**Product**
A floor-standing automatic screw-fastening machine for car rear-view mirrors.

**Who needs it and why**
Mirror suppliers still drive these small screws by hand, with missed and loose screws as a result. They run the machine on their own lines and pay for its upkeep.

**The work**
- Plastic housing 239.6 x 67.6 mm, corner radius 24, 34 deep; its stalk hangs 66 mm below the underside.
- Steel bracket at the housing's middle, 12 mm above the underside, with four screw holes on 30 x 24 mm.
- M2.5 pan-head screws, head 4.5 mm, supplied loose.
- Hole positions vary by up to 0.5 mm between mirrors.

**Targets**
- One finished mirror every 20 s. Unloading and loading by hand takes about 10 s.
- Tighten to 0.5 N m; check every screw for torque and seating height.
- Carry 8 kg where the work is held, for later products.
- At most 1.3 m wide, 1.15 m deep and 2.25 m high with doors shut, lamp included, cord and air hose aside.
- At most 250 kg. Two people roll it to a new line, where it stands level on an uneven floor.
- Loading height 900 to 1,150 mm.
- 220 V single phase, 600 W; shop air at 0.5 to 0.7 MPa.
- Operator protected at the loading opening, with distances to ISO 13855.
- The customer's fitter greases it and changes wear parts with hand tools, without taking axes apart.

**Volume and cost**
- 120 machines a year.
- Parts and labour below US$10,000 a machine.

**Maker**
A mid-sized machine builder with machining, sheet-metal, welding and assembly shops. Regional suppliers offer castings, forgings, mouldings, profiles, printing, grinding, coating and electronics.

---

**Hiding ten seconds of loading**

I start with the clock. For each screw I allow 0.9 s to reach the pick-up, 0.4 s to take the screw, 0.6 s across, 0.3 s down, 0.9 s driving, 0.3 s up and 0.8 s for the height check. That is 4.2 s. Four screws and one 0.9 s look with a camera make 17.7 s. With one work station the 10 s of loading comes on top, and 28 s misses the target. So there are two stations, one loaded while the other is worked.

A head moving in X, Y and Z over two fixed nests would save an axis, but the operator would load beneath it and the bridge would have to travel. I prefer a fixed gantry for X and Z, with a Y slide of 430 mm stroke under it for each nest. It costs a fourth axis, and each mirror comes forward to the operator.

The nests are 260 mm long and 464 mm apart from middle to middle. The screw presenter, 122 mm wide, stands between them with 41 mm free on each side. The camera sits 90 mm right of the bit, so to see the left nest's middle the bit must go to x = -322. The X stroke of 678 mm takes it from -339 to 339.

Blowing screws down a tube would be quicker than fetching them. Fetching already meets the time, and it needs no feed tube on the head. Vacuum holds the screw: 0.06 N/mm² on a 4.5 mm head gives about 0.95 N, far above the weight of an M2.5 screw.

**One drive train, three times**

X, Y1 and Y2 share a 200 W servo, bearings and bearing blocks, and a 16 x 20 ball screw in two lengths. Screws and guides apart, that is one set of spares for the customer, and it means fewer different pieces for us. At 600 mm/s the screw turns at 1,800 rpm. A 10 mm lead would need 3,600 rpm, while the X screw, 897 mm between bearings with a root of about 13 mm, whirls near 3,050 rpm. The lead is therefore 20.

Thrust is 2π x 0.64 x 0.87 / 0.020 = 175 N. A loaded Y slide of about 11.5 kg at 5 m/s² needs 58 N; the X carriage, about 10 kg, needs 50 N. An angular-contact pair at the motor end takes the thrust and the far end floats.

A motor in line with its screw would stand about 110 mm outside the hood on both X and Y. I fold the motors beside the modules with 1:1 toothed belts.

Z has a 12 x 10 screw and a 100 W servo in line, again 175 N. It presses with at most 46 N. The screw can run back under the head's weight, so this motor has a brake.

The module bodies are 6063 channel profiles with the floor, rail shoulders and dowel holes milled. Milling the X channel from a solid bar would turn about 70 % of a 135 x 44 section into chips, which the cost aim rules out. Saddles and bearing blocks are milled 6061. The belt covers are nylon powder prints, since 360 a year in two shapes would not carry moulds.

**Gantry and deck**

The deck is 1,080 x 851 x 15 mm 6061 aluminium plate, 37 kg. In steel it would be 108 kg and take the machine past 250 kg. It lies on a welded frame of 2 mm steel tube, which is cheap to saw and drill and needs no milling.

Each column is two 15 mm plates with a web between them. The beam is 140 x 20 flat bar. The head's 100 N sags it by only 100 x 839³ / (48 x 69,000 x 4.57 x 10⁶) = 0.004 mm. Twist matters more. About 12 N m from the overhanging head turns the bare beam by 0.0003 rad at mid-span, or 0.1 mm at a lowered tip. The X body, screwed along the beam, reduces this, and the camera calibration has to map the rest.

Long pieces reamed apart do not match closely enough for two round dowel holes. X on the beam, Y on the deck and similar joints get one round hole and one slot pointing at it. On X the pins are 600 mm apart, and 0.023 mm of play each way gives 0.026 mm of skew over the stroke.

**A head that follows the screw**

The nozzle rests on the work while the bit drives the screw home, so they need separate floats. Both run on one 15 mm miniature rail, with 15 mm of travel each. The driver spring gives 7 to 25 N; with 21 N of weight, 28 to 46 N reaches bit and nozzle. The nozzle's own spring is light, 3 to 6 N.

The spindle is a bought brushless motor with a 5:1 gearbox, rated 0.7 N m at 1,000 rpm, and its current sets the torque. A laser beside the nozzle reads the seated screw. Nozzle body and tip are turned stainless steel. The tip's 5.8 mm cone gathers a head that stands 0.6 mm aside. Another screw size needs its own tip, bit and presenter.

**Holding the mirror**

The nest is milled phenolic laminate, which does not leave grey marks on black plastic as bare aluminium can. Its 240 x 68 pocket leaves 0.2 mm a side, and a 30-degree lead-in, 3.5 mm deep, catches a mirror 2 mm out of place. A slot lets the stalk through, and 100 mm posts leave 50 mm below it. A bought toggle clamp holds the bracket down, and a capacitive sensor reports the part.

**Enclosure, cables, service**

The hood is laser-cut and folded sheet on anodised corner profiles. All four hood doors are alike, with polycarbonate panes. The front stays open behind two light curtains, since a door would add two movements to every cycle. A broken curtain stops its own slide, and the head may go on at the other. It fetches screws within an arm's reach of the open station, though, and the other slide moves within reach as well. Before release, either a guard must be worked out that keeps the operator's hands from both, or the curtain must stop both too, and then loading adds to the cycle.

Y motor cables drop through grommets in the deck. Head cables pass a chain of 60 mm bend radius above the beam, and each fixture's sensor lead has its own chain. The controls stand on one plate behind locked base doors.

Assembly runs frame, controls, deck with columns, Y modules, beam and X, carriage and head, fixtures, presenter, hood, cladding. For service, flush nipples in the saddles' sides grease every module's guide blocks and ball nut with nothing removed. Holes in the rear wall let a key reach the Y belt covers' screws, and the X belt is reached through the left door. The bit pulls out of a quick chuck once the tip is unscrewed and the chuck's sleeve lifted.

**Check against the brief**

- 20 s a mirror: 17.7 s calculated, if the head and the other slide may run on during loading; to be tested. If they must stop, 17.7 + 10 = 27.7 s misses the target.
- 0.5 N m: the spindle is rated 0.7 N m. Torque accuracy, height check and hole finding are to be tested.
- 8 kg, centred at the pocket's floor: met. Braked from 600 mm/s in 20 ms, or at 30 m/s², it tips the slide with 240 N x 0.186 m = 45 N m, or 800 N on guide blocks 56 mm apart, which carry kilonewtons. The slide's 11.5 x 30 = 345 N takes 1.1 N m at the screw. With about 0.6 N m for the screw, rotor and pulleys themselves, that is 1.7 of the motor's 1.92 N m peak.
- Size: met, 1,146 mm over the side handles, 1,015 mm from console to air regulator, 2,005 mm with the lamp.
- 250 kg: estimated at 200 to 230 kg; to be weighed.
- Moving and levelling: levelling met, with four levelling feet; moving **missed** on an uneven floor. There, two castors at opposite corners can carry nearly all of 250 kg, or 125 kg each, and they are rated 100 kg. Before release, all four must be changed for castors rated 150 kg. The feet hold the castors 2 mm off the floor and can be screwed out 22 mm further.
- Loading height: met, nest top at 1,039 mm.
- Supplies: met for 220 V single phase. The air regulator takes 0.7 MPa; the vacuum's grip at 0.5 MPa is to be tested. The 600 W is to be measured: the motors' ratings add up to more, but they do not all work at once.
- ISO 13855: met by calculation for each slide behind its own curtain, **missed** for the head and the other slide, which run on within reach until the guard or the shared stop is worked out. The slides come to 100 mm behind the beams. Their cable chains come to 102 mm, as a chain's bend goes half its slide's way; fixed at the middle of the fixture plate, 18 mm further forward, they would come to 84 mm. Stopping is reckoned at 40 ms: 20 for curtain, relay and drive, and 20 for braking. Beams at 40 mm pitch with 14 mm lenses would resolve about 54 mm, which asks for 1,600 x 0.04 + 850 = about 910 mm. Each curtain therefore has 41 beams at 10 mm pitch with 4 mm lenses. They resolve 14 mm, which asks for 2,000 x 0.04 = 80 mm, so the standard's 100 mm minimum applies. A hand could still pass through the 52 mm between the two curtains' inner beams and the 32 mm beside each post. An aluminium bar, 70 x 8 mm, closes the middle, and a folded strip on each front post closes the side; both are black, to reflect little of the beams. Before release the stop must be measured, as 100 mm allows only 100 / 2,000 = 0.05 s. Even black metal reflects at a flat angle, and the bar's face stands only 18 mm behind the beams, so light could pass round a hand there: before release the curtains must also be shown to find a 14 mm test rod all along the bar and both strips.
- Service: met for the modules' grease, belts, bit and tip. Missed for ball screws, bearings and guides, since an axis must be opened to change them; the head's float guides also have no grease nipple. Before release, their blocks must get nipples that a grease gun can reach. For the rest, would you accept changing a whole module, which the dowels set in place?
- Cost: not costed; parts and labour must be priced against the US$10,000 before release. The shared drive train, profile bodies, one design for all hood doors, tube frame and lack of moulds serve it.

Three changes due before release are not yet in the model: the guard or shared stop, the nipples for the head's float guides, and the stronger castors.

Two smaller weak spots remain. The guide blocks' blind threads take only 3.5 mm of M4 on Y and 3 mm of M3 on Z, so those screws need thread lock. A rare pair of short-pitch dowels will need a tap to go on.

design.py (build123d, millimetres) builds the pieces and their assembly, and ends with product, the parts list, where each made piece names the folder of its shop programs. Its other words: bodies: what moves as one, the first standing still; joins: how the copies of a body hold; joints: a tree, each at 0 in the pose drawn; stops: copies that meet at the end of a range; loops: pins that close a linkage; couples: gears, screws, belts and cables; springs: their two ends; cables: drawn only; order: each copy with the way it comes from, and how far; show: about six seconds of the product at work; yearly: how many are made in a year; spec: the ratings, loads, sizes and flows of such a product; drives: what moves each axis; tools: tool points with their payload. Part 1 of 6:

FILE: design.py
"""Camera-guided screw-fastening machine: one X-Z head on a fixed gantry over two Y slides."""

import math
from collections import defaultdict
from contextlib import contextmanager
from types import SimpleNamespace as Sizes

from build123d import *


def pm(half, centre=0):
    return (centre - half, centre + half)


def row(count, pitch, centre=0):
    return [centre + (k - (count - 1) / 2) * pitch for k in range(count)]


def grid(*axes):
    xs, ys, zs = (a if isinstance(a, (tuple, list)) else [a] for a in axes)
    return [(x, y, z) for x in xs for y in ys for z in zs]


def circle(pcd, angles, z, centre=(0, 0)):
    return [(centre[0] + pcd / 2 * math.cos(math.radians(a)), centre[1] + pcd / 2 * math.sin(math.radians(a)), z) for a in angles]


PX, NX, PY, NY, PZ, NZ = (1, 0, 0), (-1, 0, 0), (0, 1, 0), (0, -1, 0), (0, 0, 1), (0, 0, -1)
SIDES = (-1, 1)
CORNERS = (45, 135, 225, 315)

# ---- Metric fasteners
PITCH = {2.5: 0.45, 3: 0.5, 4: 0.7, 5: 0.8, 6: 1, 8: 1.25, 12: 1.75}
CLEARANCE = {2.5: 2.9, 3: 3.4, 4: 4.5, 5: 5.5, 6: 6.6, 8: 9}
COUNTERBORE = {3: 6.5, 4: 8, 5: 9.5, 6: 11, 8: 15}
CAP_HEAD = {3: (5.5, 2.5), 4: (7, 3), 5: (8.5, 4), 6: (10, 5), 8: (13, 6)}  # ISO 4762: diameter, key
BUTTON_HEAD = {3: (5.7, 2), 4: (7.6, 2.5), 5: (9.5, 3), 6: (10.5, 4), 8: (14, 5)}  # ISO 7380
NUT = {3: (5.5, 2.4), 4: (7, 3.2), 8: (13, 6.8), 12: (18, 10.8)}  # ISO 4032: across flats, height
CLINCH = {3: (4.2, 6.3, 1.5), 4: (5.4, 7.9, 2), 5: (6.4, 8.7, 2)}  # self-clinching nuts: hole, body, height
DOWEL = {3: 10, 4: 12, 6: 20}  # ISO 2338 m6, pressed into H7 holes, half in each piece: length
DOWEL_PLAY = 0.03  # in a slot, or in both holes of a piece that slips over two dowels near each other
DOWEL_TRAVEL = 2  # along a slot, whose width is finished within 0.02 each way
RIVET_HOLE = 6  # for the M4 rivet nuts in the frame's tubes
WASHER_T = 1
LEAD_IN, DOWEL_LEAD_IN = 0.5, 0.3
PILOT_PLAY = 0.02  # off a spigot that enters an H7 seat
SKIM = 1  # milled off a bar's face or a profile's end, and half of it off a profile's underside

# ---- Deck. Heights from here on count from its top face.
DECK_Z = 800  # above the floor
DECK_HALF, DECK_FRONT, DECK_BACK, DECK_T, DECK_CORNER = 540, -483, 368, 15, 38
DECK_BOLT_X, DECK_SINK = 254, 9
GROMMET_X, GROMMET_Y, GROMMET_D = 390, 266, 40
FEEDER_HOLE = Sizes(y=173, d=20)

# ---- Base: welded tube frame, clad with legs and panels
TUBE, TUBE_WALL, TUBE_R = 40, 2, 4
KEY_HOLE, SOCKET_HOLE = 12, 22  # in a tube's far wall: screws and nuts bear on the near one
INNER_HALF = 458  # the frame's outside, and the inside of legs and hood posts
BASE_H = 675
BASE_MID, BASE_BOTTOM = -DECK_T - BASE_H / 2, -DECK_T - BASE_H
RAIL_YS = (DECK_FRONT + TUBE / 2, DECK_BACK - TUBE / 2)
CROSS_RAIL_Y = 0
SIDE_RAIL_W = 30  # so that a straight key passes it to the columns' bolts
SIDE_RAIL_X = INNER_HALF - SIDE_RAIL_W / 2
RAIL_L, CROSS_RAIL_L, SIDE_RAIL_L = 2 * (INNER_HALF - TUBE), 2 * (INNER_HALF - SIDE_RAIL_W), DECK_BACK - DECK_FRONT - 2 * TUBE
BASE_MID_Y = (DECK_FRONT + DECK_BACK) / 2
LEG_BOLTS, PANEL_SCREWS, REAR_PANEL_SCREWS = pm(200), pm(250), row(3, 290)
FOOT_PLATE = Sizes(size=132, t=8, cut=40, foot=TUBE / 2, castor=92, earth=(100, 52))  # the castor swivels 9 clear of the foot
FOOT = Sizes(d=60, h=32, stud=100)
CASTOR = Sizes(wheel=75, width=25, h=100, trail=24, stem=20)
SKIN = 1.5  # aluminium cladding
FLOOR_SCREWS, FLOOR_GAP = pm(200), 2  # round the foot plates and the legs
FLANGE, FLANGE_HOLE = 25, 13
VENT = Sizes(length=120, width=6, pitch=16, rows=6)
BASE_DOOR = Sizes(w=413, h=512, t=2, depth=15, z=-391, hinges=pm(170), earth=40, key_hole=9)
LOCK = Sizes(d=22, flats=20, play=0.3, inset=(50, 30), body=36, grip=TUBE + 0.3, tongue=45)  # quarter-turn lock of the 22 mm series
BASE_CATCH = Sizes(w=46, deep=16, h=14, screws=pm(16), pilot=2.3)
PANEL_EARTH, DECK_EARTH, FLOOR_EARTH = (0, 60), (120, -120), (240, -200)

# ---- Console
CONSOLE = Sizes(half=434, end=((461, -5), (467, -40)), t=1.5, slope=25, face=112, drop=130, top=-2, flange=46, cheek_x=428, bolts=row(3, 360), earth=(200, -60))
BUTTON_AT, BUTTON_HOLE = 66, 22.3  # down the slope; hole of the 22 mm series
BUTTONS = (("Green", -360), ("Blue", -104), ("Yellow", 104), ("Green", 360))
STOP_PLATE = Sizes(w=56, t=1.5)

# ---- Hood
HOOD_H, HOOD_FRONT = 1000, -412  # height
POST = Sizes(w=80, d=40, r=36, wall=2, slot_u=25, port=(27, 20), boss=13, pad=(13, 21), key_hole=14, side_screw=65, rear_screw=33, screws=row(3, 420))
SLOT = Sizes(w=8, lip=2, inner=11, deep=6)  # 8 mm T-slot
HEADER_Z, HEADER, HEADER_PAD = 658, 40, 8
WALL_X, WALL_T, REAR_WALL_Y = 536, 1.2, 365
SIDE_WALL_Y = (HOOD_FRONT + POST.d, DECK_BACK - POST.d)
WALL_HOLE = Sizes(y=-320, z=56, d=7)
DOOR = Sizes(w=388, h=850, t=1.5, depth=15, z=517, stile=50, corner=22, hinges=pm(300), side_y=-42, opens=180)
DOOR_GAP = 3
PANE = Sizes(t=4, margin=20, screw=32, hole=6.5)
PANE_SCREWS = [p for p in grid(row(3, DOOR.w / 2 - PANE.screw), row(3, DOOR.h / 2 - PANE.screw), 0) if p[:2] != (0, 0)]
HINGE = Sizes(d=10, h=30, middle=15, wing=20, off=6, t=5, screw=13, screws=pm(20))
JAMB = Sizes(foot=20, depth=17, off=1, sill=(-118, 147))  # angles along a side door's opening
HANDLE = Sizes(pitch=96, inset=11, d=10, rise=32)
CATCH = Sizes(w=44, deep=48, side_inset=60, rear_inset=24, drop=12, screws=pm(12), screw_drop=22)
FASCIA = Sizes(y=HOOD_FRONT + 2, half=INNER_HALF - 1, h=HOOD_H - HEADER_Z - HEADER / 2, screws=row(3, 380), screw_in=10)
DISPLAY = Sizes(w=280, h=210, bezel=8, cut=(250, 180), deep=35, x=pm(190), screws=grid(pm(132), pm(97), 0))
TOWER_AT, TOWER_SCREWS = (420, 280), pm(18)
LAMP = Sizes(length=600, w=30, h=18, y=-250, screws=pm(250))

# ---- Light curtains and wiring ducts
CURTAIN = Sizes(x=226, y=-404, length=432, w=36, h=25, beams=41, pitch=10, lens=4, screws=pm(160))  # resolves 14, and stands 100 before the slides
RECEIVER = Sizes(x=236, length=442, h=14, screws=pm(160), joiner=28)
MIDDLE_STRIP = Sizes(half=35, t=8, y=CURTAIN.y + CURTAIN.w / 2, h=HEADER_Z - HEADER / 2 - 1, feet=pm(20), ties=pm(8), tie_z=HEADER_Z - (HEADER + RECEIVER.h) / 2)  # behind the gap between the curtains
SIDE_STRIP = Sizes(foot=30, blade=26, t=1.5, length=590, z=327, off=2, screws=row(3, 240))  # from a front post to the outer beam
DUCT = Sizes(x=484, y=-138, length=460, w=44, h=40, wall=1.5, slot=5, pitch=12, screws=pm(160), hole=(205, 20))

# ---- Gantry
COLUMN = Sizes(xs=(419.5, 472.5), t=15, front=95, depth=160, h=470, step=53, top=616, corner=6, feet=(25, 135), web_y=96, screws=row(4, 127, 230), sink=6.5)
STRAP = Sizes(w=12, t=2, zs=(160, 440), off=30)  # holds the cables that rise behind a column
WEB_W = COLUMN.xs[1] - COLUMN.xs[0] - COLUMN.t
BEAM = Sizes(half=483, h=140, t=20, z=546, bolts=pm(38))

# ---- Profile rails HGH15CA, MGW15C, MGW12C and MGN15C: rail, then block. The port is where grease enters the top of an end cap.
# A block's threads are blind: the saddle's screws engage less than their depth.
RAIL_15 = Sizes(w=15, h=15, pitch=60, stagger=0, m=4, sink=5.3, top=28, gap=4.3, block=(61.4, 34), steel=39.4, holes=(26, 26), tap=4, deep=5, engage=4, screw=16, port=(25, 0))
RAIL_42 = Sizes(w=42, h=9.5, pitch=40, stagger=11.5, m=4, sink=4.5, top=16, gap=3.4, block=(55, 60), steel=38, holes=(20, 45), tap=4, deep=4.2, engage=3.5, screw=12, port=(23, -25))
RAIL_24 = Sizes(w=24, h=8.5, pitch=40, stagger=0, m=4, sink=4.5, top=14, gap=3.4, block=(46, 40), steel=31, holes=(15, 28), tap=3, deep=3.6, engage=3, screw=10, port=(19.5, -17.5))
RAIL_MINI = Sizes(w=15, h=10, pitch=40, stagger=0, m=3, sink=4.5, top=16, gap=4, block=(42.1, 32), steel=26.7, holes=(20, 25), tap=3, deep=4, screw=12, port=None)

# ---- Linear modules: x along the travel toward the motor
FLAG = Sizes(w=24, t=1.5, out=13, h=18, lift=2.5, hole=12, screws=pm(6))
TRIP = 2.5  # past the stroke's end, where the flag reaches a limit sensor; the nearest buffer is 5 past it
NIP = 0.2  # the bearing pair stands so far out of its seat, and the motor plate clamps its outer rings
DATUM = Sizes(h=2, w=4)  # the milled shoulders that rails and guide blocks are pushed against
GREASE = Sizes(way=2.5, narrow=20, nipple=4, ribs=row(3, 1.2, -2.2), rib_over=0.08, deep=5)  # from nipples in the saddle's sides, which stay open with everything fitted
CIRCLIP_12 = Sizes(t=1, groove=11.5, groove_w=1.1)  # DIN 471 12 x 1
CIRCLIP_8 = Sizes(t=0.8, groove=7.6, groove_w=0.9)  # DIN 471 8 x 0.8
LARGE = dict(  # the drive train that X, Y1 and Y2 share
    size="Large", floor=8, wall=10, wall_h=44, axis=40, flat=53, hump=(12, 57), cover_edge=57, crown=65, end_m=4, end_z=28, foot_m=5, wing_m=5,
    screw=16, lead=20, nut=28, nut_l=32, flange=48, flats=34, flange_t=10, nut_pcd=38, nut_m=4, journal=12, clip=CIRCLIP_12, stub=10, stub_l=37,
    bearing=28, ring=8, lock=(20, 8), block_l=20, block_half=38, block_head=26, block_top=59, shoulder=46, bolt=(5, 45), bolt_y=31,
    tail_gap=8, buffer=8, block_taps=(11, 22), ties=grid(0, pm(21), 40), tie_m=4, plate_t=10, plate_h=74,
    pilot=0, dowel=4, block_dowels=pm(22), grease_z=49.5, wing_deep=14,
)
Y = Sizes(**LARGE, name="Y", length=645, half=51, cover_half=39, rib=11, rib_out=15, cap_t=12, cap_screw=20, rail=RAIL_42, rail_l=580, rail_ys=(0,), blocks=28, block_screw=25,
          saddle_l=112, top=77, wing=41, wing_x=49.5, feet=(*pm(270), *pm(150)), flag_x=0, at=-180, stroke=(-215, 215), home=-185,
          foot_dowels=grid(pm(210), -33, 0), wing_dowel=0, nut_port=28)
X = Sizes(**LARGE, name="X", length=930, half=67.5, cover_half=54, rib=22, rib_out=26, cap_t=8, cap_screw=16, rail=RAIL_15, rail_l=860, rail_ys=pm(38.5), blocks=40, block_screw=16,
          saddle_l=146, top=72, wing=56.5, wing_x=64, feet=row(4, 250), flag_x=-50, at=15, stroke=(-332, 346), home=-302,
          foot_dowels=grid(pm(300), 0, 0), wing_dowel=45, nut_port=46)  # laser, bit and camera all reach the middle of both nests
Z = Sizes(
    size="Small", floor=6.5, wall=7, wall_h=34, axis=33, flat=44, hump=(9, 46.5), cover_edge=49, crown=54, end_m=3, end_z=20, foot_m=4, wing_m=4,
    screw=12, lead=10, nut=22, nut_l=28, flange=37, flats=26, flange_t=8, nut_pcd=29, nut_m=3, journal=8, clip=CIRCLIP_8, stub=6, stub_l=20,
    bearing=22, ring=7, lock=(15, 6.5), block_l=18, block_half=24, block_head=14, block_top=49, shoulder=36, bolt=(4, 35), bolt_y=19,
    tail_gap=1, buffer=6, block_taps=(10,), ties=grid(0, pm(8), 16), tie_m=3, plate_t=8, plate_h=55,
    pilot=2, dowel=3, block_dowels=pm(12.5), grease_z=40, wing_deep=11, foot_dowels=grid((-24, 100), -20, 0), wing_dowel=25, nut_port=36.5,
    name="Z", length=320, half=32, cover_half=23, rib=10, rib_out=19, cap_t=24, cap_screw=30, rail=RAIL_24, rail_l=270, rail_ys=(0,), blocks=23.5, block_screw=25,
    saddle_l=100, top=56, wing=24, wing_x=40, feet=(-70, 22, 130), flag_x=0, at=70, stroke=(-80, 70), home=54,  # homes upward, before X and Y move
)
for m in (X, Y, Z):
    m.end = m.length / 2
    m.seat = m.floor + m.rail.top  # top of the guide blocks
    m.tail_block = -m.end + m.tail_gap  # outer face of the floating end's bearing block
    m.block_xs = (m.tail_block + m.block_l / 2, m.end - NIP - m.block_l / 2)
    m.tail_bearing = m.tail_block + m.ring - 3
    m.lock_x = m.end + m.pilot  # on Z the bearing pair reaches into the motor plate and centres it
    m.thread = (m.tail_bearing + m.ring, m.lock_x - 2 * m.ring)
    m.wall_y = m.half - m.wall / 2
    m.wing_y = (m.half + m.wing) / 2
    m.wing_holes = grid(pm(m.wing_x), pm(m.wing_y), m.top)
    m.wing_dowels = [(-side * m.wing_dowel, side * m.wing_y, m.top) for side in SIDES]
    m.ports = grid(pm(m.blocks + m.rail.port[0]), [y + m.rail.port[1] for y in m.rail_ys], m.seat)
    m.foot_y, m.foot_deep = (20, m.floor) if m is Z else (m.wall_y, 14)  # in the floor, or in the walls
    m.foot_holes = grid(m.feet, pm(m.foot_y), 0)
    m.sensor_xs = [m.flag_x + x for x in (m.stroke[0] - TRIP - FLAG.w / 2, m.home, m.stroke[1] + TRIP + FLAG.w / 2)]  # limit, home, limit
    m.sensor_z = m.wall_h - 5
    m.head_z = m.seat + m.block_screw - m.rail.engage  # under the heads of the guide blocks' screws
    m.block_holes = [(x + a, y + b, 0) for x, y, _ in grid(pm(m.blocks), m.rail_ys, 0) for a, b, _ in grid(pm(m.rail.holes[0] / 2), pm(m.rail.holes[1] / 2), 0)]
    m.nut_holes = circle(m.nut_pcd, (30, 150, 210, 330), 0)
Y_X, Y_MID = 232, -32.5
X_MID, X_BASE = 7, COLUMN.front + COLUMN.step - BEAM.t
HEAD_X, FIXTURE_Y = X_MID - X.at, Y_MID + Y.at
COVER_T, COVER_RIB, COVER_SEAT = 2.5, 4, 3
SENSOR = Sizes(length=28, size=12, screws=pm(9))
SERVO_200 = Sizes(size=60, length=75, encoder=55, spigot=50, pcd=70, shaft=14, shaft_l=30)  # 60 mm servo flange
SERVO_100 = Sizes(size=40, length=58, brake=32, encoder=25, spigot=30, pcd=46, shaft=8, shaft_l=25)  # 40 mm servo flange
PULLEY = Sizes(teeth=30, pitch=3, od=27.89, groove=1.28, hub=24, hub_l=7.5, flange=32, flange_t=1.2, face=16.3, off=1)  # HTD 3M
BELT = Sizes(w=15, centres=105, back=0.8, land=0.38, tooth=((0.354, 1.148), (0.653, 0.944), (0.877, 0.553), (1.1, 0)))
BELT_BOX = Sizes(far=152, over=3, deep=34, wall=2, corner=6, inset=6, slide=(-6, 2), key_hole=10)
MOTOR_MOUNT = Sizes(size=42, length=49, spigot=2)
COUPLING = Sizes(d=25, length=30, hub=9, off=3, screws=(4.5, 25.5))  # the shafts end with the hubs, clear of the slits
FLAT = 0.5  # depth of a shaft's flat

# ---- Fixtures
FIXTURE_PLATE = Sizes(length=240, w=112, t=10, corner=6)
FIXTURE_POSTS = grid(pm(112), pm(42), 0)
POST_D, FIXTURE_POST_H, STAND_POST_H = 12, 100, 150
POST_SPIGOT = Sizes(d=8, h=3)  # at both ends of a fixture post: it locates, and the shoulder round it bears
NEST = Sizes(length=260, w=100, h=52, corner=5, pocket=(240, 68), pocket_r=24, floor=16, ear=((52, 50), (33, 78)), slot=21, slot_end=12,
             notch=15, notch_z=38, spare=pm(60), seat=14, stop=(71, 34), sensor_x=90, sensor_gap=0.2, mouth=4, edge=1.5, lead_in=3.5, lead_angle=30)
GATE = Sizes(xs=(-30, 27), t=8, h=18, tongue=(12, 12), axis=(-31, -52.5), leaves=(-38, -24), screws=pm(5, NEST.h - 9))
CLAMP = Sizes(  # horizontal toggle clamp; its rivets and heights count from the arm's pivot. Open, the arm stands upright and the pad is behind the pocket.
    pivot=(57, 48), pins={"pivot": (0, 0), "ear": (-2, 9), "knee": (8, 2.5), "heel": (17, -2)}, eye=6, rivet=3, bar=5, t=1.5, foot=13.5, stop=-1,
    arm=(4, 10), handle=(6, 12), grip=(22, 47), swing=151.9, spindle_y=14, pad=(8, 9), squeeze=0.3, screws=grid(pm(9), pm(8, 64), NEST.notch_z),
)
WORK = Sizes(top=50, wall=2, plate_z=28, stalk_y=-14, drop=50, screws=(15, 12), window=((40, 68), (2, 17)), bosses=[*grid(pm(110), pm(20), 0), (31, 23, 0)])

# ---- Presenter and its stand
STAND = Sizes(half=67, ys=(-88, 285), t=10, posts=grid(pm(46), (-73, 248), 0), guide=(145, 6, 22), guide_y=12, guide_screws=pm(50))
PRESENTER = Sizes(y=-83, w=122, deep=177, h=152, step=(50, 88), feet=grid(pm(30), (30, 150), 0), slide=5)  # on slots: no axis moves the pick point along y
HOPPER = Sizes(y=100, w=120, deep=180, h=225, feet=grid(pm(25), (40, 120), 0), sensor=(39, -38))
FEEDER_PLUG_AT = (81, 114, 121)

# ---- Cable chains: width and height of a link, bend radius at its middle
Y_CHAIN = Sizes(x=362, w=18, h=16, r=42, pitch=20, slit=4, bend=-22, upper=50, run=(FIXTURE_Y - 22, 156), lug=(22, (8, 28)), lug_z=3, feet=grid(146, pm(18), 0))
X_CHAIN = Sizes(y=192, w=48, h=22, r=60, pitch=28, slit=42.4, bend=-24, upper=48, run=(-363, 345), lug=(32, pm(10)), lug_z=0, feet=grid(335, pm(32), 0))
CHAIN_FLOOR, CHAIN_LUG = 2, 3
TRAY = Sizes(half=432, y=200, w=100, depth=20, t=2, screw_y=236)

# ---- X carriage: x from the head's middle, z above the deck
CHAIN_ARM = Sizes(half=22, t=4, screws=pm(12), reach=186)
CARRIAGE = Sizes(half=75, t=10, y=X_BASE - X.top, bottom=478, tongue=(44, 410), corner=6, clip_holes=grid(57, 0, (541, 580, 589)),
                 top=COLUMN.top + TRAY.t + 2 * X_CHAIN.r - CHAIN_ARM.t)
Z_BASE, Z_MID = CARRIAGE.y - CARRIAGE.t, 570
OPTICS = (90, 0)  # axis of camera and ring light
RING = Sizes(d=90, bore=56, h=22, z=408, t=4, tab=(44, 65), screws=(436, 460), holes=circle(73, (30, 150, 270), 0))
CAMERA = Sizes(size=29, length=42, z=692, lens=32, lens_l=45, screws=grid(pm(10), 14.5, 16))  # C-mount
CAMERA_BLOCK = Sizes(xs=(50, 108), zs=(690, 726), bolts=grid(60, 0, (699, 717)), dowels=grid(70, 0, (695, 721)))
EJECTOR = Sizes(x=-63, w=22, deep=40, zs=(640, 725), screws=(655, 710))

# ---- Head: origin on the head plate's face, at the middle of its lower edge
HEAD_PLATE = Sizes(half=32, t=8, h=285, z=413)
HEAD_Y = Z_BASE - Z.top - HEAD_PLATE.t
FLOAT = Sizes(rail_l=200, rail_z=104, blocks=(30, 150), travel=15, gap=40, rod=6, rod_y=-22, rod_l=50, sleeve=8, spring=11, pins=pm(80), lip=1.5)
BIT_Y, BRACKET_T = -59, 12
BRACKET_Y = (-RAIL_MINI.top - BRACKET_T, -RAIL_MINI.top)
NOZZLE_BRACKET = Sizes(half=18, top=44, arm_half=10, arm=(-15, -5), reach=-72, corner=4, lip=2)
FOOT_Z = (NOZZLE_BRACKET.top + FLOAT.gap, NOZZLE_BRACKET.top + FLOAT.gap + 10)
DRIVER = Sizes(size=60, corner=8, wall=2.5, flange=5, length=180, cap=6, ports=grid(pm(22), pm(22), 0), back_top=200, notch=(14, 26), ties=pm(23), dowels=pm(13), spigot=2.5)
GUSSET = Sizes(t=3, w=22, y=-26, end=8, thread=10, screws=[(y, z) for y, z in zip((-30, FLOAT.rod_y, FLOAT.rod_y), row(3, 38, FOOT_Z[0] + 43))])
SPRING_BLOCK = Sizes(half=20, z=DRIVER.back_top + FLOAT.gap, t=10, screws=pm(13))
SPINDLE = Sizes(d=42, gear=44, motor=84, encoder=22, pilot=25, pcd=35, shaft=8, shaft_l=33)
CHUCK = Sizes(d=16, z=52, length=31, bit_deep=14, screw=25)
BIT = Sizes(d=4, length=150, neck=3, neck_l=42, moon=5, groove=(3.2, 9))  # 4 mm half-moon shank
NOZZLE = Sizes(d=14, spigot=11, length=27, port=12, flat=6, chamber=5, chamber_l=23, thread_l=8, guide=4.6, port_deep=9.5, bush=(7, 4), pocket=(7.6, 4.1), play=0.04)
TIP = Sizes(d=7, bore=4.6, length=49, collar=(10, 4), flats=9, thread=8, pitch=0.75, thread_l=7.5, relief=(6.8, 1.5), mouth=28, cone=5.8, rim=0.3)
LASER = Sizes(size=(20, 44, 25), y=-24, z=13, screws=pm(17), bar=(4, 22), bar_screws=pm(6))

MOUNTING = Sizes(w=660, h=665, t=2, screws=grid(row(4, 200), pm((BASE_H - TUBE) / 2), 0))
UNITS = {  # width, height, depth; where each stands, clear of the screws that go up into the deck
    "Servo drive": ((42, 160, 135), [(x, 190) for x in row(4, 55, -190)]),
    "Spindle controller": ((60, 130, 100), [(110, 190)]),
    "Vision computer": ((150, 170, 60), [(235, 190)]),
    "Power supply": ((115, 215, 30), [(-180, -165)]),
    "Spindle supply": ((124, 225, 41), [(0, -165)]),
    "Mains filter": ((50, 85, 35), [(-290, -165)]),
}
UNIT_TAB = 8  # from a unit's end to the screw in its tab
DIN = Sizes(length=620, y=25, w=35, h=7.5, hat=27, t=1, screws=row(3, 250))  # EN 60715 top-hat rail
CLIP_ONS = {"Breaker": ((36, 82, 70), [-280]), "Contactor": ((45, 78, 86), [-232, -182]), "Safety relay": ((90, 100, 120), [-105]),
            "PLC": ((208, 108, 90), [55]), "Terminals": ((130, 48, 42), [230])}
BOARD = Sizes(w=110, h=80, t=1.6, at=(170, -200), holes=grid(pm(50), pm(35), 0), standoff=10, terminal_h=10,
              inlet=(-35, 32), outlets=[(x, 32) for x in row(3, 16, 7)], inputs=(-42, -32))  # pole 1 of each terminal block
INLET = Sizes(at=(250, -200), cut=(27.5, 47.5), flange=(50, 51.5, 3), deep=24, mouth_y=-13.5, screws=pm(20), plug=(-250, 480))  # IEC 60320 C14 with switch and fuse
BOOT = Sizes(wall=2, stretch=1.5, zs=(-50, -6), neck=(20, 9), neck_y=-14)  # over the inlet's tabs
FAN = Sizes(at=(0, 170), size=120, t=25, screws=grid(pm(52.5), pm(52.5), 0))
REGULATOR = Sizes(at=(-300, -60), screws=pm(14), hose=(-230, -60), hose_hole=12)


HOLES = []
LOW, HIGH = (Align.CENTER, Align.CENTER, Align.MIN), (Align.CENTER, Align.CENTER, Align.MAX)


def moved(points, x=0, y=0, z=0):
    return [(a + x, b + y, c + z) for a, b, c in points]


def facing(point, way):
    return Location(Plane(origin=point, z_dir=way))


def block(xs, ys, zs, mode=Mode.ADD):
    with Locations((sum(xs) / 2, sum(ys) / 2, sum(zs) / 2)):
        Box(abs(xs[1] - xs[0]), abs(ys[1] - ys[0]), abs(zs[1] - zs[0]), mode=mode)


def rod(d, zs, at=(0, 0), mode=Mode.ADD):
    with Locations((*at, sum(zs) / 2)):
        Cylinder(d / 2, abs(zs[1] - zs[0]), mode=mode)


def pins(points, way, d, length, mode=Mode.ADD):
    with Locations(*[facing(p, way) for p in points]):
        Cylinder(d / 2, length, align=LOW, mode=mode)


def holes(points, way, d, depth, kind="drill"):
    """Holes that enter at these points of a face that looks this way."""
    with Locations(*[facing(p, way) for p in points]):
        Cylinder(d / 2, depth, align=HIGH, mode=Mode.SUBTRACT)
    HOLES.extend(Sizes(at=p, way=way, d=d, depth=depth, kind=kind) for p in points)


def tapped(points, way, size, depth):
    holes(points, way, size, depth, "tap")


def clearance(points, way, size, depth, sink=0):
    holes(points, way, CLEARANCE[size], depth)
    if sink:
        holes(points, way, COUNTERBORE[size], sink, "counterbore")


def bore(point, way, d, depth):
    """An H7 seat with a lead-in."""
    holes([point], way, d, depth, "bore")
    with Locations(facing(point, way)):
        Cone(d / 2, d / 2 + LEAD_IN, LEAD_IN, align=HIGH, mode=Mode.SUBTRACT)


def dowel_depth(d):
    return DOWEL[d] / 2 + 2


def reamed(points, way, d, depth=None):
    """H7 holes with a lead-in, blind for half a dowel unless a depth is given."""
    holes(points, way, d, depth or dowel_depth(d), "ream")
    with Locations(*[facing(p, way) for p in points]):
        Cone(d / 2, d / 2 + DOWEL_LEAD_IN, DOWEL_LEAD_IN, align=HIGH, mode=Mode.SUBTRACT)


def slot_and_hole(pair, way, d, depth=None):
    """For two dowels of the other piece: the H7 hole locates, and the slot, which points at it, only sets the direction."""
    slot, hole = pair
    width, depth = d + DOWEL_PLAY, depth or dowel_depth(d)
    face = Plane(slot, x_dir=Vector(hole) - Vector(slot), z_dir=way)
    with BuildSketch(face) as flanks:
        SlotCenterToCenter(DOWEL_TRAVEL, width)
    extrude(flanks.sketch, amount=-depth, mode=Mode.SUBTRACT)
    chamfer(edges(Select.LAST).group_by(Axis(slot, way))[-1], DOWEL_LEAD_IN)
    HOLES.append(Sizes(at=slot, way=way, d=width, depth=depth, kind="slot", along=face.x_dir))
    reamed([hole], way, d, depth)


def drill_points(points, way, d, depth=None):
    """What a twist drill of 118 degrees leaves at the bottom of these holes."""
    with Locations(*[facing(p, way) * Pos(0, 0, -(depth or dowel_depth(d))) for p in points]):
        Cone(0, d / 2, 0.3 * d, align=HIGH, mode=Mode.SUBTRACT)


def spigot(point, way, d, length):
    with Locations(facing(point, way)):
        Cylinder((d - PILOT_PLAY) / 2, length, align=LOW)


def outline(*points):
    Polygon(*points, align=None)


def both_halves(points):
    return [*points, *[(-a, b) for a, b in reversed(points) if a]]


def corners_at(sketch, *points):
    return [v for v in sketch.vertices() if any(math.hypot(v.X - a, v.Y - b) < 0.01 for a, b in points)]


def folded(points, t):
    """Section of a sheet whose outside runs through the points, with the metal on its left; bends of inside radius t."""
    ways = [(Vector(*b) - Vector(*a)).normalized() for a, b in zip(points, points[1:])]
    lefts = [Vector(-w.Y, w.X) for w in ways]
    mitres = [lefts[0], *[(a + b) / (1 + a.dot(b)) for a, b in zip(lefts, lefts[1:])], lefts[-1]]
    inside = [tuple(Vector(*p) + n * t)[:2] for p, n in zip(points, mitres)]
    with BuildSketch() as section:
        outline(*points, *reversed(inside))
        fillet(corners_at(section, *points[1:-1]), 2 * t)
        fillet(corners_at(section, *inside[1:-1]), t)
    return section.sketch


def channel(width, depth, t):
    return folded([(-width / 2, depth), (-width / 2, 0), (width / 2, 0), (width / 2, depth)], t)


def pan(w, h, t, depth, end_depth=None):
    """A sheet with four flanges: its outer face on z = 0, the flanges toward +z."""
    extrude(Plane.XZ * channel(w, depth, t), amount=h / 2 - 2 * t, both=True)
    extrude(Plane.YZ * channel(h, end_depth or depth, t), amount=w / 2 - 2 * t, both=True)


def flange_holes(w, t, ys, depth):
    for side in SIDES:
        clearance(grid(side * w / 2, ys, depth), (side, 0, 0), 4, t)


def earth_hole(point):
    """For an M4 clinch stud. The coat is masked round it."""
    holes([point], PZ, 4, 2)


def vents(points, t):
    with BuildSketch() as slots:
        with Locations(*points):
            with GridLocations(0, VENT.pitch, 1, VENT.rows):
                SlotOverall(VENT.length, VENT.width)
    extrude(slots.sketch, amount=t, mode=Mode.SUBTRACT)


# ---- Base frame: tubes lie along x, posts along z
def tube_section(w=TUBE):
    with BuildSketch() as section:
        RectangleRounded(w, TUBE, TUBE_R)
        RectangleRounded(w - 2 * TUBE_WALL, TUBE - 2 * TUBE_WALL, TUBE_R - TUBE_WALL, mode=Mode.SUBTRACT)
    return section.sketch


def hinge_points(door, ys, side, z=0):
    """Screws of the hinges' leaves on the door (side 1) or beside it, in the door's own frame."""
    return grid(side * HINGE.screw - (door.w + DOOR_GAP) / 2, [y + s for y in ys for s in HINGE.screws], z)


BASE_DOOR_X = (BASE_DOOR.w + DOOR_GAP + 1) / 2


def make_frame_post():
    with BuildPart() as post:
        extrude(tube_section(), amount=BASE_H / 2, both=True)
        clearance(grid(TUBE / 2, 0, LEG_BOLTS), PX, 6, TUBE_WALL)
        holes(grid(-TUBE / 2, 0, LEG_BOLTS), NX, KEY_HOLE, TUBE_WALL)
        holes(grid(0, TUBE / 2, REAR_PANEL_SCREWS), PY, RIVET_HOLE, TUBE_WALL)
        hinges = [(BASE_DOOR_X - x - INNER_HALF + TUBE / 2, 0, z) for x, z, _ in hinge_points(BASE_DOOR, BASE_DOOR.hinges, -1)]
        clearance(moved(hinges, y=-TUBE / 2), NY, 4, TUBE_WALL)
        holes(moved(hinges, y=TUBE / 2), PY, BASE_DOOR.key_hole, TUBE_WALL)
    return post.part


def make_top_rail():
    with BuildPart() as rail:
        extrude(Plane.YZ * tube_section(), amount=RAIL_L / 2, both=True)
        clearance(grid(pm(DECK_BOLT_X), 0, TUBE / 2), PZ, 8, TUBE_WALL)
        holes(grid(pm(DECK_BOLT_X), 0, -TUBE / 2), NZ, SOCKET_HOLE, TUBE_WALL)
        clearance(grid(CONSOLE.bolts, -TUBE / 2, 0), NY, 5, TUBE_WALL)
        holes(grid(CONSOLE.bolts, TUBE / 2, 0), PY, KEY_HOLE, TUBE_WALL)
    return rail.part


def make_bottom_rail():
    with BuildPart() as rail:
        extrude(Plane.YZ * tube_section(), amount=RAIL_L / 2, both=True)
        holes(grid(FLOOR_SCREWS, 0, -TUBE / 2), NZ, RIVET_HOLE, TUBE_WALL)
        holes(grid(BASE_CATCH.screws, BASE_DOOR.depth + BASE_CATCH.deep / 2 - TUBE / 2, TUBE / 2), PZ, BASE_CATCH.pilot, TUBE_WALL)
    return rail.part


def make_cross_rail():
    with BuildPart() as rail:
        extrude(Plane.YZ * tube_section(), amount=CROSS_RAIL_L / 2, both=True)
        holes(grid(sorted({x for x, _, _ in MOUNTING.screws}), -TUBE / 2, 0), NY, RIVET_HOLE, TUBE_WALL)
    return rail.part


def make_side_rail():
    with BuildPart() as rail:
        extrude(Plane.YZ * tube_section(SIDE_RAIL_W), amount=SIDE_RAIL_L / 2, both=True)
        holes(grid(FLOOR_SCREWS, 0, -TUBE / 2), NZ, RIVET_HOLE, TUBE_WALL)  # for the floor; in the upper pair, vents for welding
    return rail.part


def make_foot_plate():
    s = FOOT_PLATE
    with BuildPart() as plate:
        with BuildSketch() as shape:
            outline((0, 0), (s.size, 0), (s.size, s.size - s.cut), (s.size - s.cut, s.size), (0, s.size))
            fillet(shape.vertices(), TUBE_R)
        extrude(amount=s.t)
        tapped([(s.foot, s.foot, s.t), (s.castor, s.castor, s.t)], PZ, 12, s.t)
        tapped([(*s.earth, s.t)], PZ, 4, s.t)
    return plate.part


FLOOR_HOLES = grid(FLOOR_SCREWS, RAIL_YS, 0) + moved(grid(pm(SIDE_RAIL_X), FLOOR_SCREWS, 0), y=BASE_MID_Y)


def make_floor():
    """It follows the foot plates and runs out under the side panels, so that no gap of the mains compartment takes a finger."""
    front, reach, cut = (DECK_BACK - DECK_FRONT) / 2, FOOT_PLATE.size + FLOOR_GAP, FOOT_PLATE.cut
    edge, leg = INNER_HALF + FLOOR_GAP, SIDE_RAIL_L / 2 - FLOOR_GAP
    quarter = [(INNER_HALF - reach, front), (INNER_HALF - reach, front - reach + cut), (INNER_HALF - reach + cut, front - reach), (edge, front - reach), (edge, leg), (WALL_X - SKIN, leg)]
    with BuildPart() as floor:
        with BuildSketch():
            outline(*both_halves([(x, -y) for x, y in quarter] + quarter[::-1]))
        extrude(amount=SKIN)
        clearance(moved(FLOOR_HOLES, y=-BASE_MID_Y, z=SKIN), PZ, 4, SKIN)
        earth_hole((*FLOOR_EARTH, SKIN))
    return floor.part


def make_side_panel():
    with BuildPart() as panel:
        pan(SIDE_RAIL_L, BASE_H, SKIN, FLANGE)
        flange_holes(SIDE_RAIL_L, SKIN, PANEL_SCREWS, FLANGE_HOLE)
        vents(grid(pm(80), -200, 0), SKIN)
        earth_hole((*PANEL_EARTH, SKIN))
    return panel.part


def make_rear_panel():
    with BuildPart() as panel:
        with BuildSketch():
            RectangleRounded(2 * INNER_HALF - 4, BASE_H - 4, 3)
            with Locations(INLET.at):
                RectangleRounded(*INLET.cut, 2, mode=Mode.SUBTRACT)
            with Locations(FAN.at):
                with GridLocations(0, 10, 1, 9):
                    SlotOverall(FAN.size - 34, VENT.width, mode=Mode.SUBTRACT)
        extrude(amount=SKIN)
        clearance(grid(pm(INNER_HALF - TUBE / 2), REAR_PANEL_SCREWS, SKIN), PZ, 4, SKIN)
        clearance(moved(FAN.screws, *FAN.at, SKIN) + moved(grid(REGULATOR.screws, 0, SKIN), *REGULATOR.at), PZ, 4, SKIN)
        clearance(moved(grid(INLET.screws, 0, SKIN), *INLET.at), PZ, 3, SKIN)
        holes([(*REGULATOR.hose, SKIN)], PZ, REGULATOR.hose_hole, SKIN)
        earth_hole((*PANEL_EARTH, SKIN))
    return panel.part


def handle_points(door):
    return grid(door.w / 2 - HANDLE.inset, pm(HANDLE.pitch / 2), door.t)


DOOR_EARTH = (BASE_DOOR.earth - BASE_DOOR.w / 2, 0, BASE_DOOR.t)


def lock_at(side):
    return (BASE_DOOR.w / 2 - LOCK.inset[0], -side * (BASE_DOOR.h / 2 - LOCK.inset[1]))


def base_hinges(side):
    return [side * (BASE_MID + z - BASE_DOOR.z) for z in BASE_DOOR.hinges]


def base_door(side):
    with BuildPart() as door:
        pan(BASE_DOOR.w, BASE_DOOR.h, BASE_DOOR.t, BASE_DOOR.depth)
        clearance(handle_points(BASE_DOOR) + hinge_points(BASE_DOOR, base_hinges(side), 1, BASE_DOOR.t), PZ, 4, BASE_DOOR.t)
        with BuildSketch():
            with Locations(lock_at(side)):
                Circle((LOCK.d + LOCK.play) / 2)
                Rectangle(LOCK.flats + LOCK.play, 2 * LOCK.d, mode=Mode.INTERSECT)
        extrude(amount=BASE_DOOR.t, mode=Mode.SUBTRACT)
        earth_hole(DOOR_EARTH)
    return door.part


def make_base_door_left():
    return base_door(-1)


def make_base_door_right():
    return base_door(1)


UNIT_SCREWS = [p for size, spots in UNITS.values() for x, y in spots for p in grid(x, pm(size[1] / 2 + UNIT_TAB, y), 0)]
MOUNTING_NUTS = {4: UNIT_SCREWS + grid(DIN.screws, DIN.y, 0), 3: moved(BOARD.holes, *BOARD.at)}


def make_mounting_plate():
    with BuildPart() as plate:
        with BuildSketch():
            RectangleRounded(MOUNTING.w, MOUNTING.h, 5)
        extrude(amount=-MOUNTING.t)
        clearance(MOUNTING.screws, PZ, 4, MOUNTING.t)
        for size, points in MOUNTING_NUTS.items():
            holes(points, PZ, CLINCH[size][0], MOUNTING.t)
    return plate.part


def make_interface_board():
    with BuildPart() as board:
        Box(BOARD.w, BOARD.h, BOARD.t, align=LOW)
        holes(moved(BOARD.holes, z=BOARD.t), PZ, 3.2, BOARD.t)
    return board.part


# ---- Console: origin at the deck's front edge
CONSOLE_NOSE = (-CONSOLE.face * math.cos(math.radians(CONSOLE.slope)), CONSOLE.top - CONSOLE.face * math.sin(math.radians(CONSOLE.slope)))
CONSOLE_FACE = Plane((0, 0, CONSOLE.top), x_dir=PX, z_dir=(0, -math.sin(math.radians(CONSOLE.slope)), math.cos(math.radians(CONSOLE.slope))))
CONSOLE_BOLT_Z = -DECK_T - TUBE / 2


def make_console():
    c = CONSOLE
    with BuildPart() as console:
        extrude(Plane.YZ * folded([(0, c.top - c.flange), (0, c.top), CONSOLE_NOSE, (CONSOLE_NOSE[0], -c.drop)], c.t), amount=c.half, both=True)
        with BuildSketch(CONSOLE_FACE) as wings:
            for side in SIDES:
                with BuildLine():
                    corner, widest, nose = [(side * x, y) for x, y in (*c.end, (c.half, 6 - c.face))]
                    ThreePointArc(corner, widest, nose)
                    Polyline(nose, (nose[0], corner[1]), corner)
                make_face()
            fillet(corners_at(wings, *both_halves(c.end[:1])), 5)
        extrude(amount=c.t, dir=-CONSOLE_FACE.z_dir)
        with BuildSketch(CONSOLE_FACE):
            with Locations(*[(x, -BUTTON_AT) for x in (0, *[x for _, x in BUTTONS])]):
                Circle(BUTTON_HOLE / 2)
        extrude(amount=-c.t, mode=Mode.SUBTRACT)
        holes(grid(c.bolts, 0, CONSOLE_BOLT_Z), PY, CLINCH[5][0], c.t)
    return console.part


def make_console_trough():
    """The bottom and both cheeks, in one U that is welded in under the console. Below the console's flange it bears on the frame's posts."""
    c = CONSOLE
    front = CONSOLE_NOSE[0] + c.t
    with BuildPart() as trough:
        extrude(Plane((0, 0, -c.drop), x_dir=PX, z_dir=NY) * channel(2 * c.cheek_x, c.drop, c.t), amount=-front)
        with BuildSketch(CONSOLE_FACE.offset(-c.t)):
            Rectangle(3 * c.half, 3 * c.face)
        extrude(amount=c.drop, mode=Mode.SUBTRACT)
        tips = trough.edges().filter_by(Axis.X).filter_by_position(Axis.Z, CONSOLE_NOSE[1] - 5, 0)
        fillet(tips, 2 * c.t)
        block(pm(c.half), (-c.t, 0), (c.top - c.flange - 1, 0), Mode.SUBTRACT)
        earth_hole((*c.earth, c.t - c.drop))
    return trough.part


# ---- Deck
def mirrored(xs):
    return [side * x for side in SIDES for x in xs]


DECK_BOLTS = grid(pm(DECK_BOLT_X), RAIL_YS, 0)
HOOD_POST_BOLTS = grid(pm(INNER_HALF + POST.port[0]), (HOOD_FRONT + POST.port[1], DECK_BACK - POST.port[1]), 0)
COLUMN_BOLTS = grid(mirrored(COLUMN.xs), [COLUMN.front + y for y in COLUMN.feet], 0)
Y_BOLTS = [(side * Y_X + w, Y_MID + u, 0) for side in SIDES for u, w, _ in Y.foot_holes]
COLUMN_DOWELS = [[(side * x, COLUMN.front + COLUMN.depth / 2, 0) for x in COLUMN.xs] for side in SIDES]
Y_DOWELS = [[(side * Y_X - w, Y_MID + u, 0) for u, w, _ in Y.foot_dowels] for side in SIDES]
CURTAIN_BOLTS = grid(mirrored([CURTAIN.x + x for x in CURTAIN.screws]), CURTAIN.y, 0)
MIDDLE_STRIP_BOLTS = grid(MIDDLE_STRIP.feet, MIDDLE_STRIP.y + MIDDLE_STRIP.t / 2, 0)
DUCT_SCREWS = grid(pm(DUCT.x), [DUCT.y + y for y in DUCT.screws], 0)
Y_CHAIN_SCREWS = [(side * Y_CHAIN.x + w, u, 0) for side in SIDES for u, w, _ in Y_CHAIN.feet]


def make_deck():
    with BuildPart() as deck:
        with BuildSketch():
            with Locations((0, BASE_MID_Y)):
                RectangleRounded(2 * DECK_HALF, DECK_BACK - DECK_FRONT, DECK_CORNER)
        extrude(amount=-DECK_T)
        clearance(DECK_BOLTS, PZ, 8, DECK_T, DECK_SINK)
        clearance(moved(HOOD_POST_BOLTS + COLUMN_BOLTS, z=-DECK_T), NZ, 8, DECK_T, DECK_SINK)
        clearance(Y_BOLTS + STAND.posts, PZ, 5, DECK_T)
        clearance(CURTAIN_BOLTS + MIDDLE_STRIP_BOLTS, PZ, 4, DECK_T)
        for pair in COLUMN_DOWELS:
            slot_and_hole(pair, PZ, 6)
        for pair in Y_DOWELS:
            slot_and_hole(pair, PZ, Y.dowel)
        tapped(DUCT_SCREWS + Y_CHAIN_SCREWS, PZ, 4, 10)
        tapped([(*DECK_EARTH, -DECK_T)], NZ, 4, 10)
        holes(grid(pm(GROMMET_X), GROMMET_Y, 0), PZ, GROMMET_D, DECK_T)
        holes([(0, FEEDER_HOLE.y, 0)], PZ, FEEDER_HOLE.d, DECK_T)
        holes(grid(pm(DUCT.x), DUCT.y + DUCT.hole[0], 0), PZ, DUCT.hole[1], DECK_T)
    return deck.part


# ---- Hood. The corner profile has x outward from its inner face and y inward from its front.
def t_slot():
    with BuildSketch() as slot:
        outline(*both_halves([(SLOT.w / 2, 0), (SLOT.w / 2, SLOT.lip), (SLOT.inner / 2, SLOT.lip), (SLOT.inner / 2, SLOT.deep)]))
    return slot.sketch


POST_SLOTS = (Location((POST.slot_u, 0)), Location((0, POST.d / 2), -90))


def post_section():
    p, slot = POST, t_slot()
    with BuildSketch() as section:
        Rectangle(p.w, p.d, align=Align.MIN)
        fillet(corners_at(section, (p.w, 0)), p.r)
        offset(amount=-p.wall, mode=Mode.SUBTRACT)
        with Locations(*POST_SLOTS):
            Rectangle(SLOT.inner + 2 * p.wall, SLOT.deep + p.wall, align=(Align.CENTER, Align.MIN))
        with Locations((0, p.d / 2)):
            Rectangle(*p.pad, align=(Align.MIN, Align.CENTER))  # for the header's and the frame's screws
        with Locations(p.port):
            Rectangle(p.wall, p.d)
            Circle(p.boss / 2)
        with Locations((p.side_screw, p.d - 3)):  # pads for the walls' screws
            Rectangle(8, 6)
        with Locations((3, p.rear_screw)):
            Rectangle(6, 12)
        with Locations(*POST_SLOTS):
            add(slot, mode=Mode.SUBTRACT)
        with Locations(p.port):
            Circle(6.8 / 2, mode=Mode.SUBTRACT)  # M8 core
    return section.sketch


def hood_post(header_z=None):
    with BuildPart() as post:
        extrude(post_section(), amount=HOOD_H / 2, both=True)
        for end in SIDES:
            tapped([(*POST.port, end * HOOD_H / 2)], (0, 0, end), 8, 25)
        tapped(grid(POST.side_screw, POST.d, POST.screws), PY, 4, 6)
        if header_z is None:
            tapped(grid(0, POST.rear_screw, POST.screws), NX, 4, 6)
        else:
            clearance([(0, POST.d / 2, header_z)], NX, 8, POST.pad[0])
            holes([(POST.w, POST.d / 2, header_z)], PX, POST.key_hole, POST.w - POST.pad[0] - 6)  # the header's screw goes in here
            hand = math.copysign(1, header_z)  # the left post stands on its head
            tapped(grid(SLOT.deep, POST.d / 2, [hand * (SIDE_STRIP.z + z - HOOD_H / 2) for z in SIDE_STRIP.screws]), NX, 4, POST.pad[0] - SLOT.deep)
    return post.part


def make_front_post_left():
    return hood_post(HOOD_H / 2 - HEADER_Z)


def make_front_post_right():
    return hood_post(HEADER_Z - HOOD_H / 2)


def make_rear_post():
    return hood_post()


def make_leg():
    with BuildPart() as leg:
        extrude(post_section(), amount=BASE_H / 2, both=True)
        tapped(grid(SLOT.deep, POST.d / 2, LEG_BOLTS), NX, 6, POST.pad[0] - SLOT.deep)
        tapped(grid(POST.side_screw, POST.d, PANEL_SCREWS), PY, 4, 6)
    return leg.part


def header_section():
    slot = t_slot()
    with BuildSketch() as section:
        RectangleRounded(HEADER, HEADER, 2)
        Rectangle(HEADER - 6, HEADER - 6, mode=Mode.SUBTRACT)
        Circle(6.5)
        Rectangle(HEADER, 3)
        with Locations(*grid(-HEADER / 2 + 10, pm((HEADER - HEADER_PAD) / 2), 0)):  # pads for the screws
            Rectangle(14, HEADER_PAD)
        with Locations(Location((-HEADER / 2, 0), -90)):
            Rectangle(SLOT.inner + 5, SLOT.deep + 2.5, align=(Align.CENTER, Align.MIN))
            add(slot, mode=Mode.SUBTRACT)
        Circle(6.8 / 2, mode=Mode.SUBTRACT)
    return section.sketch


HEADER_Y = HOOD_FRONT + HEADER / 2
RECEIVER_SCREWS = grid([0, *mirrored([RECEIVER.x + x for x in RECEIVER.screws])], CURTAIN.y - HEADER_Y, -HEADER / 2)
FASCIA_SCREWS = grid(FASCIA.screws, FASCIA.y + FASCIA.screw_in - HEADER_Y, HEADER / 2)


def make_header():
    with BuildPart() as header:
        extrude(Plane.YZ * header_section(), amount=INNER_HALF, both=True)
        for end in SIDES:
            tapped([(end * INNER_HALF, 0, 0)], (end, 0, 0), 8, 25)
        tapped(RECEIVER_SCREWS, NZ, 4, HEADER_PAD)
        tapped(FASCIA_SCREWS, PZ, 4, HEADER_PAD)
    return header.part


def make_curtain_joiner():
    with BuildPart() as joiner:
        Box(RECEIVER.joiner, CURTAIN.w, RECEIVER.h, align=HIGH)
        clearance([(0, 0, -RECEIVER.h)], NZ, 4, RECEIVER.h, 5)
        tapped(grid(MIDDLE_STRIP.ties, CURTAIN.w / 2, -RECEIVER.h / 2), PY, 4, 12)
    return joiner.part


def make_middle_strip():
    """Stands on the deck behind both curtains, and is screwed to their joiner."""
    s = MIDDLE_STRIP
    with BuildPart() as strip:
        block(pm(s.half), (0, s.t), (0, s.h))
        tapped(grid(s.feet, s.t / 2, 0), NZ, 4, 10)
        clearance(grid(s.ties, s.t, s.tie_z), PY, 4, s.t)
    return strip.part


SIDE_STRIP_SCREWS = grid(SIDE_STRIP.t, POST.d / 2 + SIDE_STRIP.off, SIDE_STRIP.screws)


def make_side_strip():
    """Origin at the heel; its foot covers the slot in the post's inner face, and its blade points to the beams."""
    s = SIDE_STRIP
    with BuildPart() as strip:
        extrude(folded([(0, s.foot), (0, 0), (s.blade, 0)], s.t), amount=s.length / 2, both=True)
        clearance(SIDE_STRIP_SCREWS, PX, 4, s.t)
    return strip.part


# Walls and doors have their outer face on z = 0, y up and z toward the inside.
SIDE_WALL_W = SIDE_WALL_Y[1] - SIDE_WALL_Y[0]
SIDE_DOOR_X = DOOR.side_y - sum(SIDE_WALL_Y) / 2
DOOR_Y = DOOR.z - HOOD_H / 2
REAR_DOOR_X = (DOOR.w + DOOR_GAP) / 2


def catch_points(door_x, hand, inset, edge):
    """Screws of the catch at the lower (-1) or upper edge of a door whose handle is toward hand."""
    return grid([door_x + hand * (DOOR.w / 2 - inset) + x for x in CATCH.screws], DOOR_Y + edge * (DOOR.h / 2 + CATCH.screw_drop), 0)


def door_holes(door_x, hand, inset):
    """In a wall, for a door's hinges and for the catch at each of its free corners."""
    hinges = [(door_x + hand * x, DOOR_Y + y, 0) for x, y, _ in hinge_points(DOOR, DOOR.hinges, -1)]
    clearance(hinges + [p for edge in SIDES for p in catch_points(door_x, hand, inset, edge)], NZ, 4, WALL_T)


def side_wall(side):
    with BuildPart() as wall:
        pan(SIDE_WALL_W, HOOD_H, WALL_T, FLANGE)
        block(pm(DOOR.w / 2 + DOOR_GAP, -side * SIDE_DOOR_X), pm(DOOR.h / 2 + DOOR_GAP, DOOR_Y), (0, WALL_T), Mode.SUBTRACT)
        flange_holes(SIDE_WALL_W, WALL_T, POST.screws, FLANGE_HOLE)
        door_holes(-side * SIDE_DOOR_X, side, CATCH.side_inset)
        holes([(side * (sum(SIDE_WALL_Y) / 2 - WALL_HOLE.y), WALL_HOLE.z - HOOD_H / 2, 0)], NZ, WALL_HOLE.d, WALL_T)
    return wall.part


def make_side_wall_left():
    return side_wall(-1)


def make_side_wall_right():
    return side_wall(1)


def wall_angle(length):
    """Origin at the heel; its foot lies on the wall, toward -y."""
    with BuildPart() as angle:
        extrude(Plane.YZ * folded([(-JAMB.foot, 0), (0, 0), (0, JAMB.depth)], WALL_T), amount=length / 2, both=True)
    return angle.part


def make_door_jamb():
    return wall_angle(DOOR.h)


def make_door_sill():
    return wall_angle(JAMB.sill[1] - JAMB.sill[0])


REAR_FLANGE_HOLE = REAR_WALL_Y - DECK_BACK + POST.rear_screw

def make_rear_wall():
    with BuildPart() as wall:
        pan(2 * INNER_HALF, HOOD_H, WALL_T, REAR_FLANGE_HOLE + 8, FLANGE)
        block(pm(REAR_DOOR_X + DOOR.w / 2 + DOOR_GAP), pm(DOOR.h / 2 + DOOR_GAP, DOOR_Y), (0, WALL_T), Mode.SUBTRACT)
        flange_holes(2 * INNER_HALF, WALL_T, POST.screws, REAR_FLANGE_HOLE)
        for side in SIDES:
            door_holes(side * REAR_DOOR_X, -side, CATCH.rear_inset)
            # The screws of the Y belt cover come out through these; the cover then slides back and lifts out.
            holes([(side * (Y_X + y), z - HOOD_H / 2, 0) for _, y, z in belt_box_screws(Y, 0)], NZ, BELT_BOX.key_hole, WALL_T)
    return wall.part


def make_door():
    with BuildPart() as door:
        pan(DOOR.w, DOOR.h, DOOR.t, DOOR.depth)
        with BuildSketch():
            RectangleRounded(DOOR.w - 2 * DOOR.stile, DOOR.h - 2 * DOOR.stile, DOOR.corner)
        extrude(amount=DOOR.t, mode=Mode.SUBTRACT)
        clearance(PANE_SCREWS, NZ, 5, DOOR.t)
        clearance(handle_points(DOOR) + hinge_points(DOOR, DOOR.hinges, 1, DOOR.t), PZ, 4, DOOR.t)
    return door.part


def make_pane():
    with BuildPart() as pane:
        with BuildSketch():
            RectangleRounded(DOOR.w - 2 * PANE.margin, DOOR.h - 2 * PANE.margin, 8)
        extrude(amount=PANE.t)
        holes(PANE_SCREWS, NZ, PANE.hole, PANE.t)  # room for the pane to grow
    return pane.part


FASCIA_NUTS = grid(FASCIA.screws, FASCIA.h / 2 - SKIN, FLANGE_HOLE)
ROOF_SCREWS = grid(FASCIA.screws, FASCIA.y + FLANGE_HOLE, SKIN)


def make_fascia():
    with BuildPart() as fascia:
        pan(2 * FASCIA.half, FASCIA.h, SKIN, FLANGE)
        for x in DISPLAY.x:
            block(pm(DISPLAY.cut[0] / 2 + 0.5, x), pm(DISPLAY.cut[1] / 2 + 0.5), (0, SKIN), Mode.SUBTRACT)
            clearance(moved(DISPLAY.screws, x), NZ, 3, SKIN)
        clearance(grid(FASCIA.screws, -FASCIA.h / 2, FASCIA.screw_in), NY, 4, SKIN)
        holes(FASCIA_NUTS, NY, CLINCH[4][0], SKIN)
    return fascia.part


def make_roof():
    with BuildPart() as roof:
        with BuildSketch():
            with Locations((0, (HOOD_FRONT + DECK_BACK) / 2)):
                RectangleRounded(2 * (INNER_HALF + POST.w), DECK_BACK - HOOD_FRONT, POST.r)
        extrude(amount=SKIN)
        clearance(HOOD_POST_BOLTS, NZ, 8, SKIN)
        clearance(grid(LAMP.screws, LAMP.y, 0) + moved(grid(TOWER_SCREWS, 0, 0), *TOWER_AT), NZ, 4, SKIN)
        clearance(ROOF_SCREWS, PZ, 4, SKIN)
        holes([(*TOWER_AT, 0)], NZ, 12, SKIN)
    return roof.part


# ---- Gantry
def column_plate(out):
    """out: the side on which the heads of the web's screws are sunk."""
    c = COLUMN
    with BuildPart() as plate:
        with BuildSketch(Plane.YZ) as side:
            outline((0, 0), (c.depth, 0), (c.depth, c.top), (c.step, c.top), (c.step, c.h), (0, c.h))
            fillet(corners_at(side, (c.step, c.h)), c.corner)
        extrude(amount=c.t / 2, both=True)
        clearance(grid(out * c.t / 2, c.web_y, c.screws), (out, 0, 0), 6, c.t, c.sink)
        tapped(grid(0, c.feet, 0), NZ, 8, 24)
        for point, way in (((0, c.depth / 2, 0), NZ), ((0, c.step, BEAM.z), NY)):
            reamed([point], way, 6)
            drill_points([point], way, 6)
        tapped(grid(0, c.step, [BEAM.z + z for z in BEAM.bolts]), NY, 8, 24)
        tapped([(0, TRAY.screw_y - c.front, c.top)], PZ, 4, 12)
        tapped(grid(0, c.depth, STRAP.zs), PY, 4, 12)
    return plate.part


def make_column_plate():
    return column_plate(1)


def make_column_plate_mirrored():
    return column_plate(-1)


def make_cable_strap():
    span = COLUMN.xs[1] - COLUMN.xs[0]
    with BuildPart() as strap:
        with BuildSketch():
            SlotCenterToCenter(span, STRAP.w)
        extrude(amount=STRAP.t)
        clearance(grid(pm(span / 2), 0, 0), NZ, 4, STRAP.t)
    return strap.part


def make_column_web():
    with BuildPart() as web:
        Box(WEB_W, COLUMN.t, COLUMN.h, align=LOW)
        tapped(grid(WEB_W / 2, 0, COLUMN.screws), PX, 6, WEB_W)
    return web.part


BEAM_BOLTS = grid(mirrored(COLUMN.xs), 0, BEAM.bolts)
BEAM_DOWELS = grid(pm(COLUMN.xs[1]), BEAM.t, 0)
X_BOLTS = [(X_MID - u, BEAM.t, -w) for u, w, _ in X.foot_holes]
X_DOWELS = [(X_MID - u, 0, -w) for u, w, _ in X.foot_dowels]
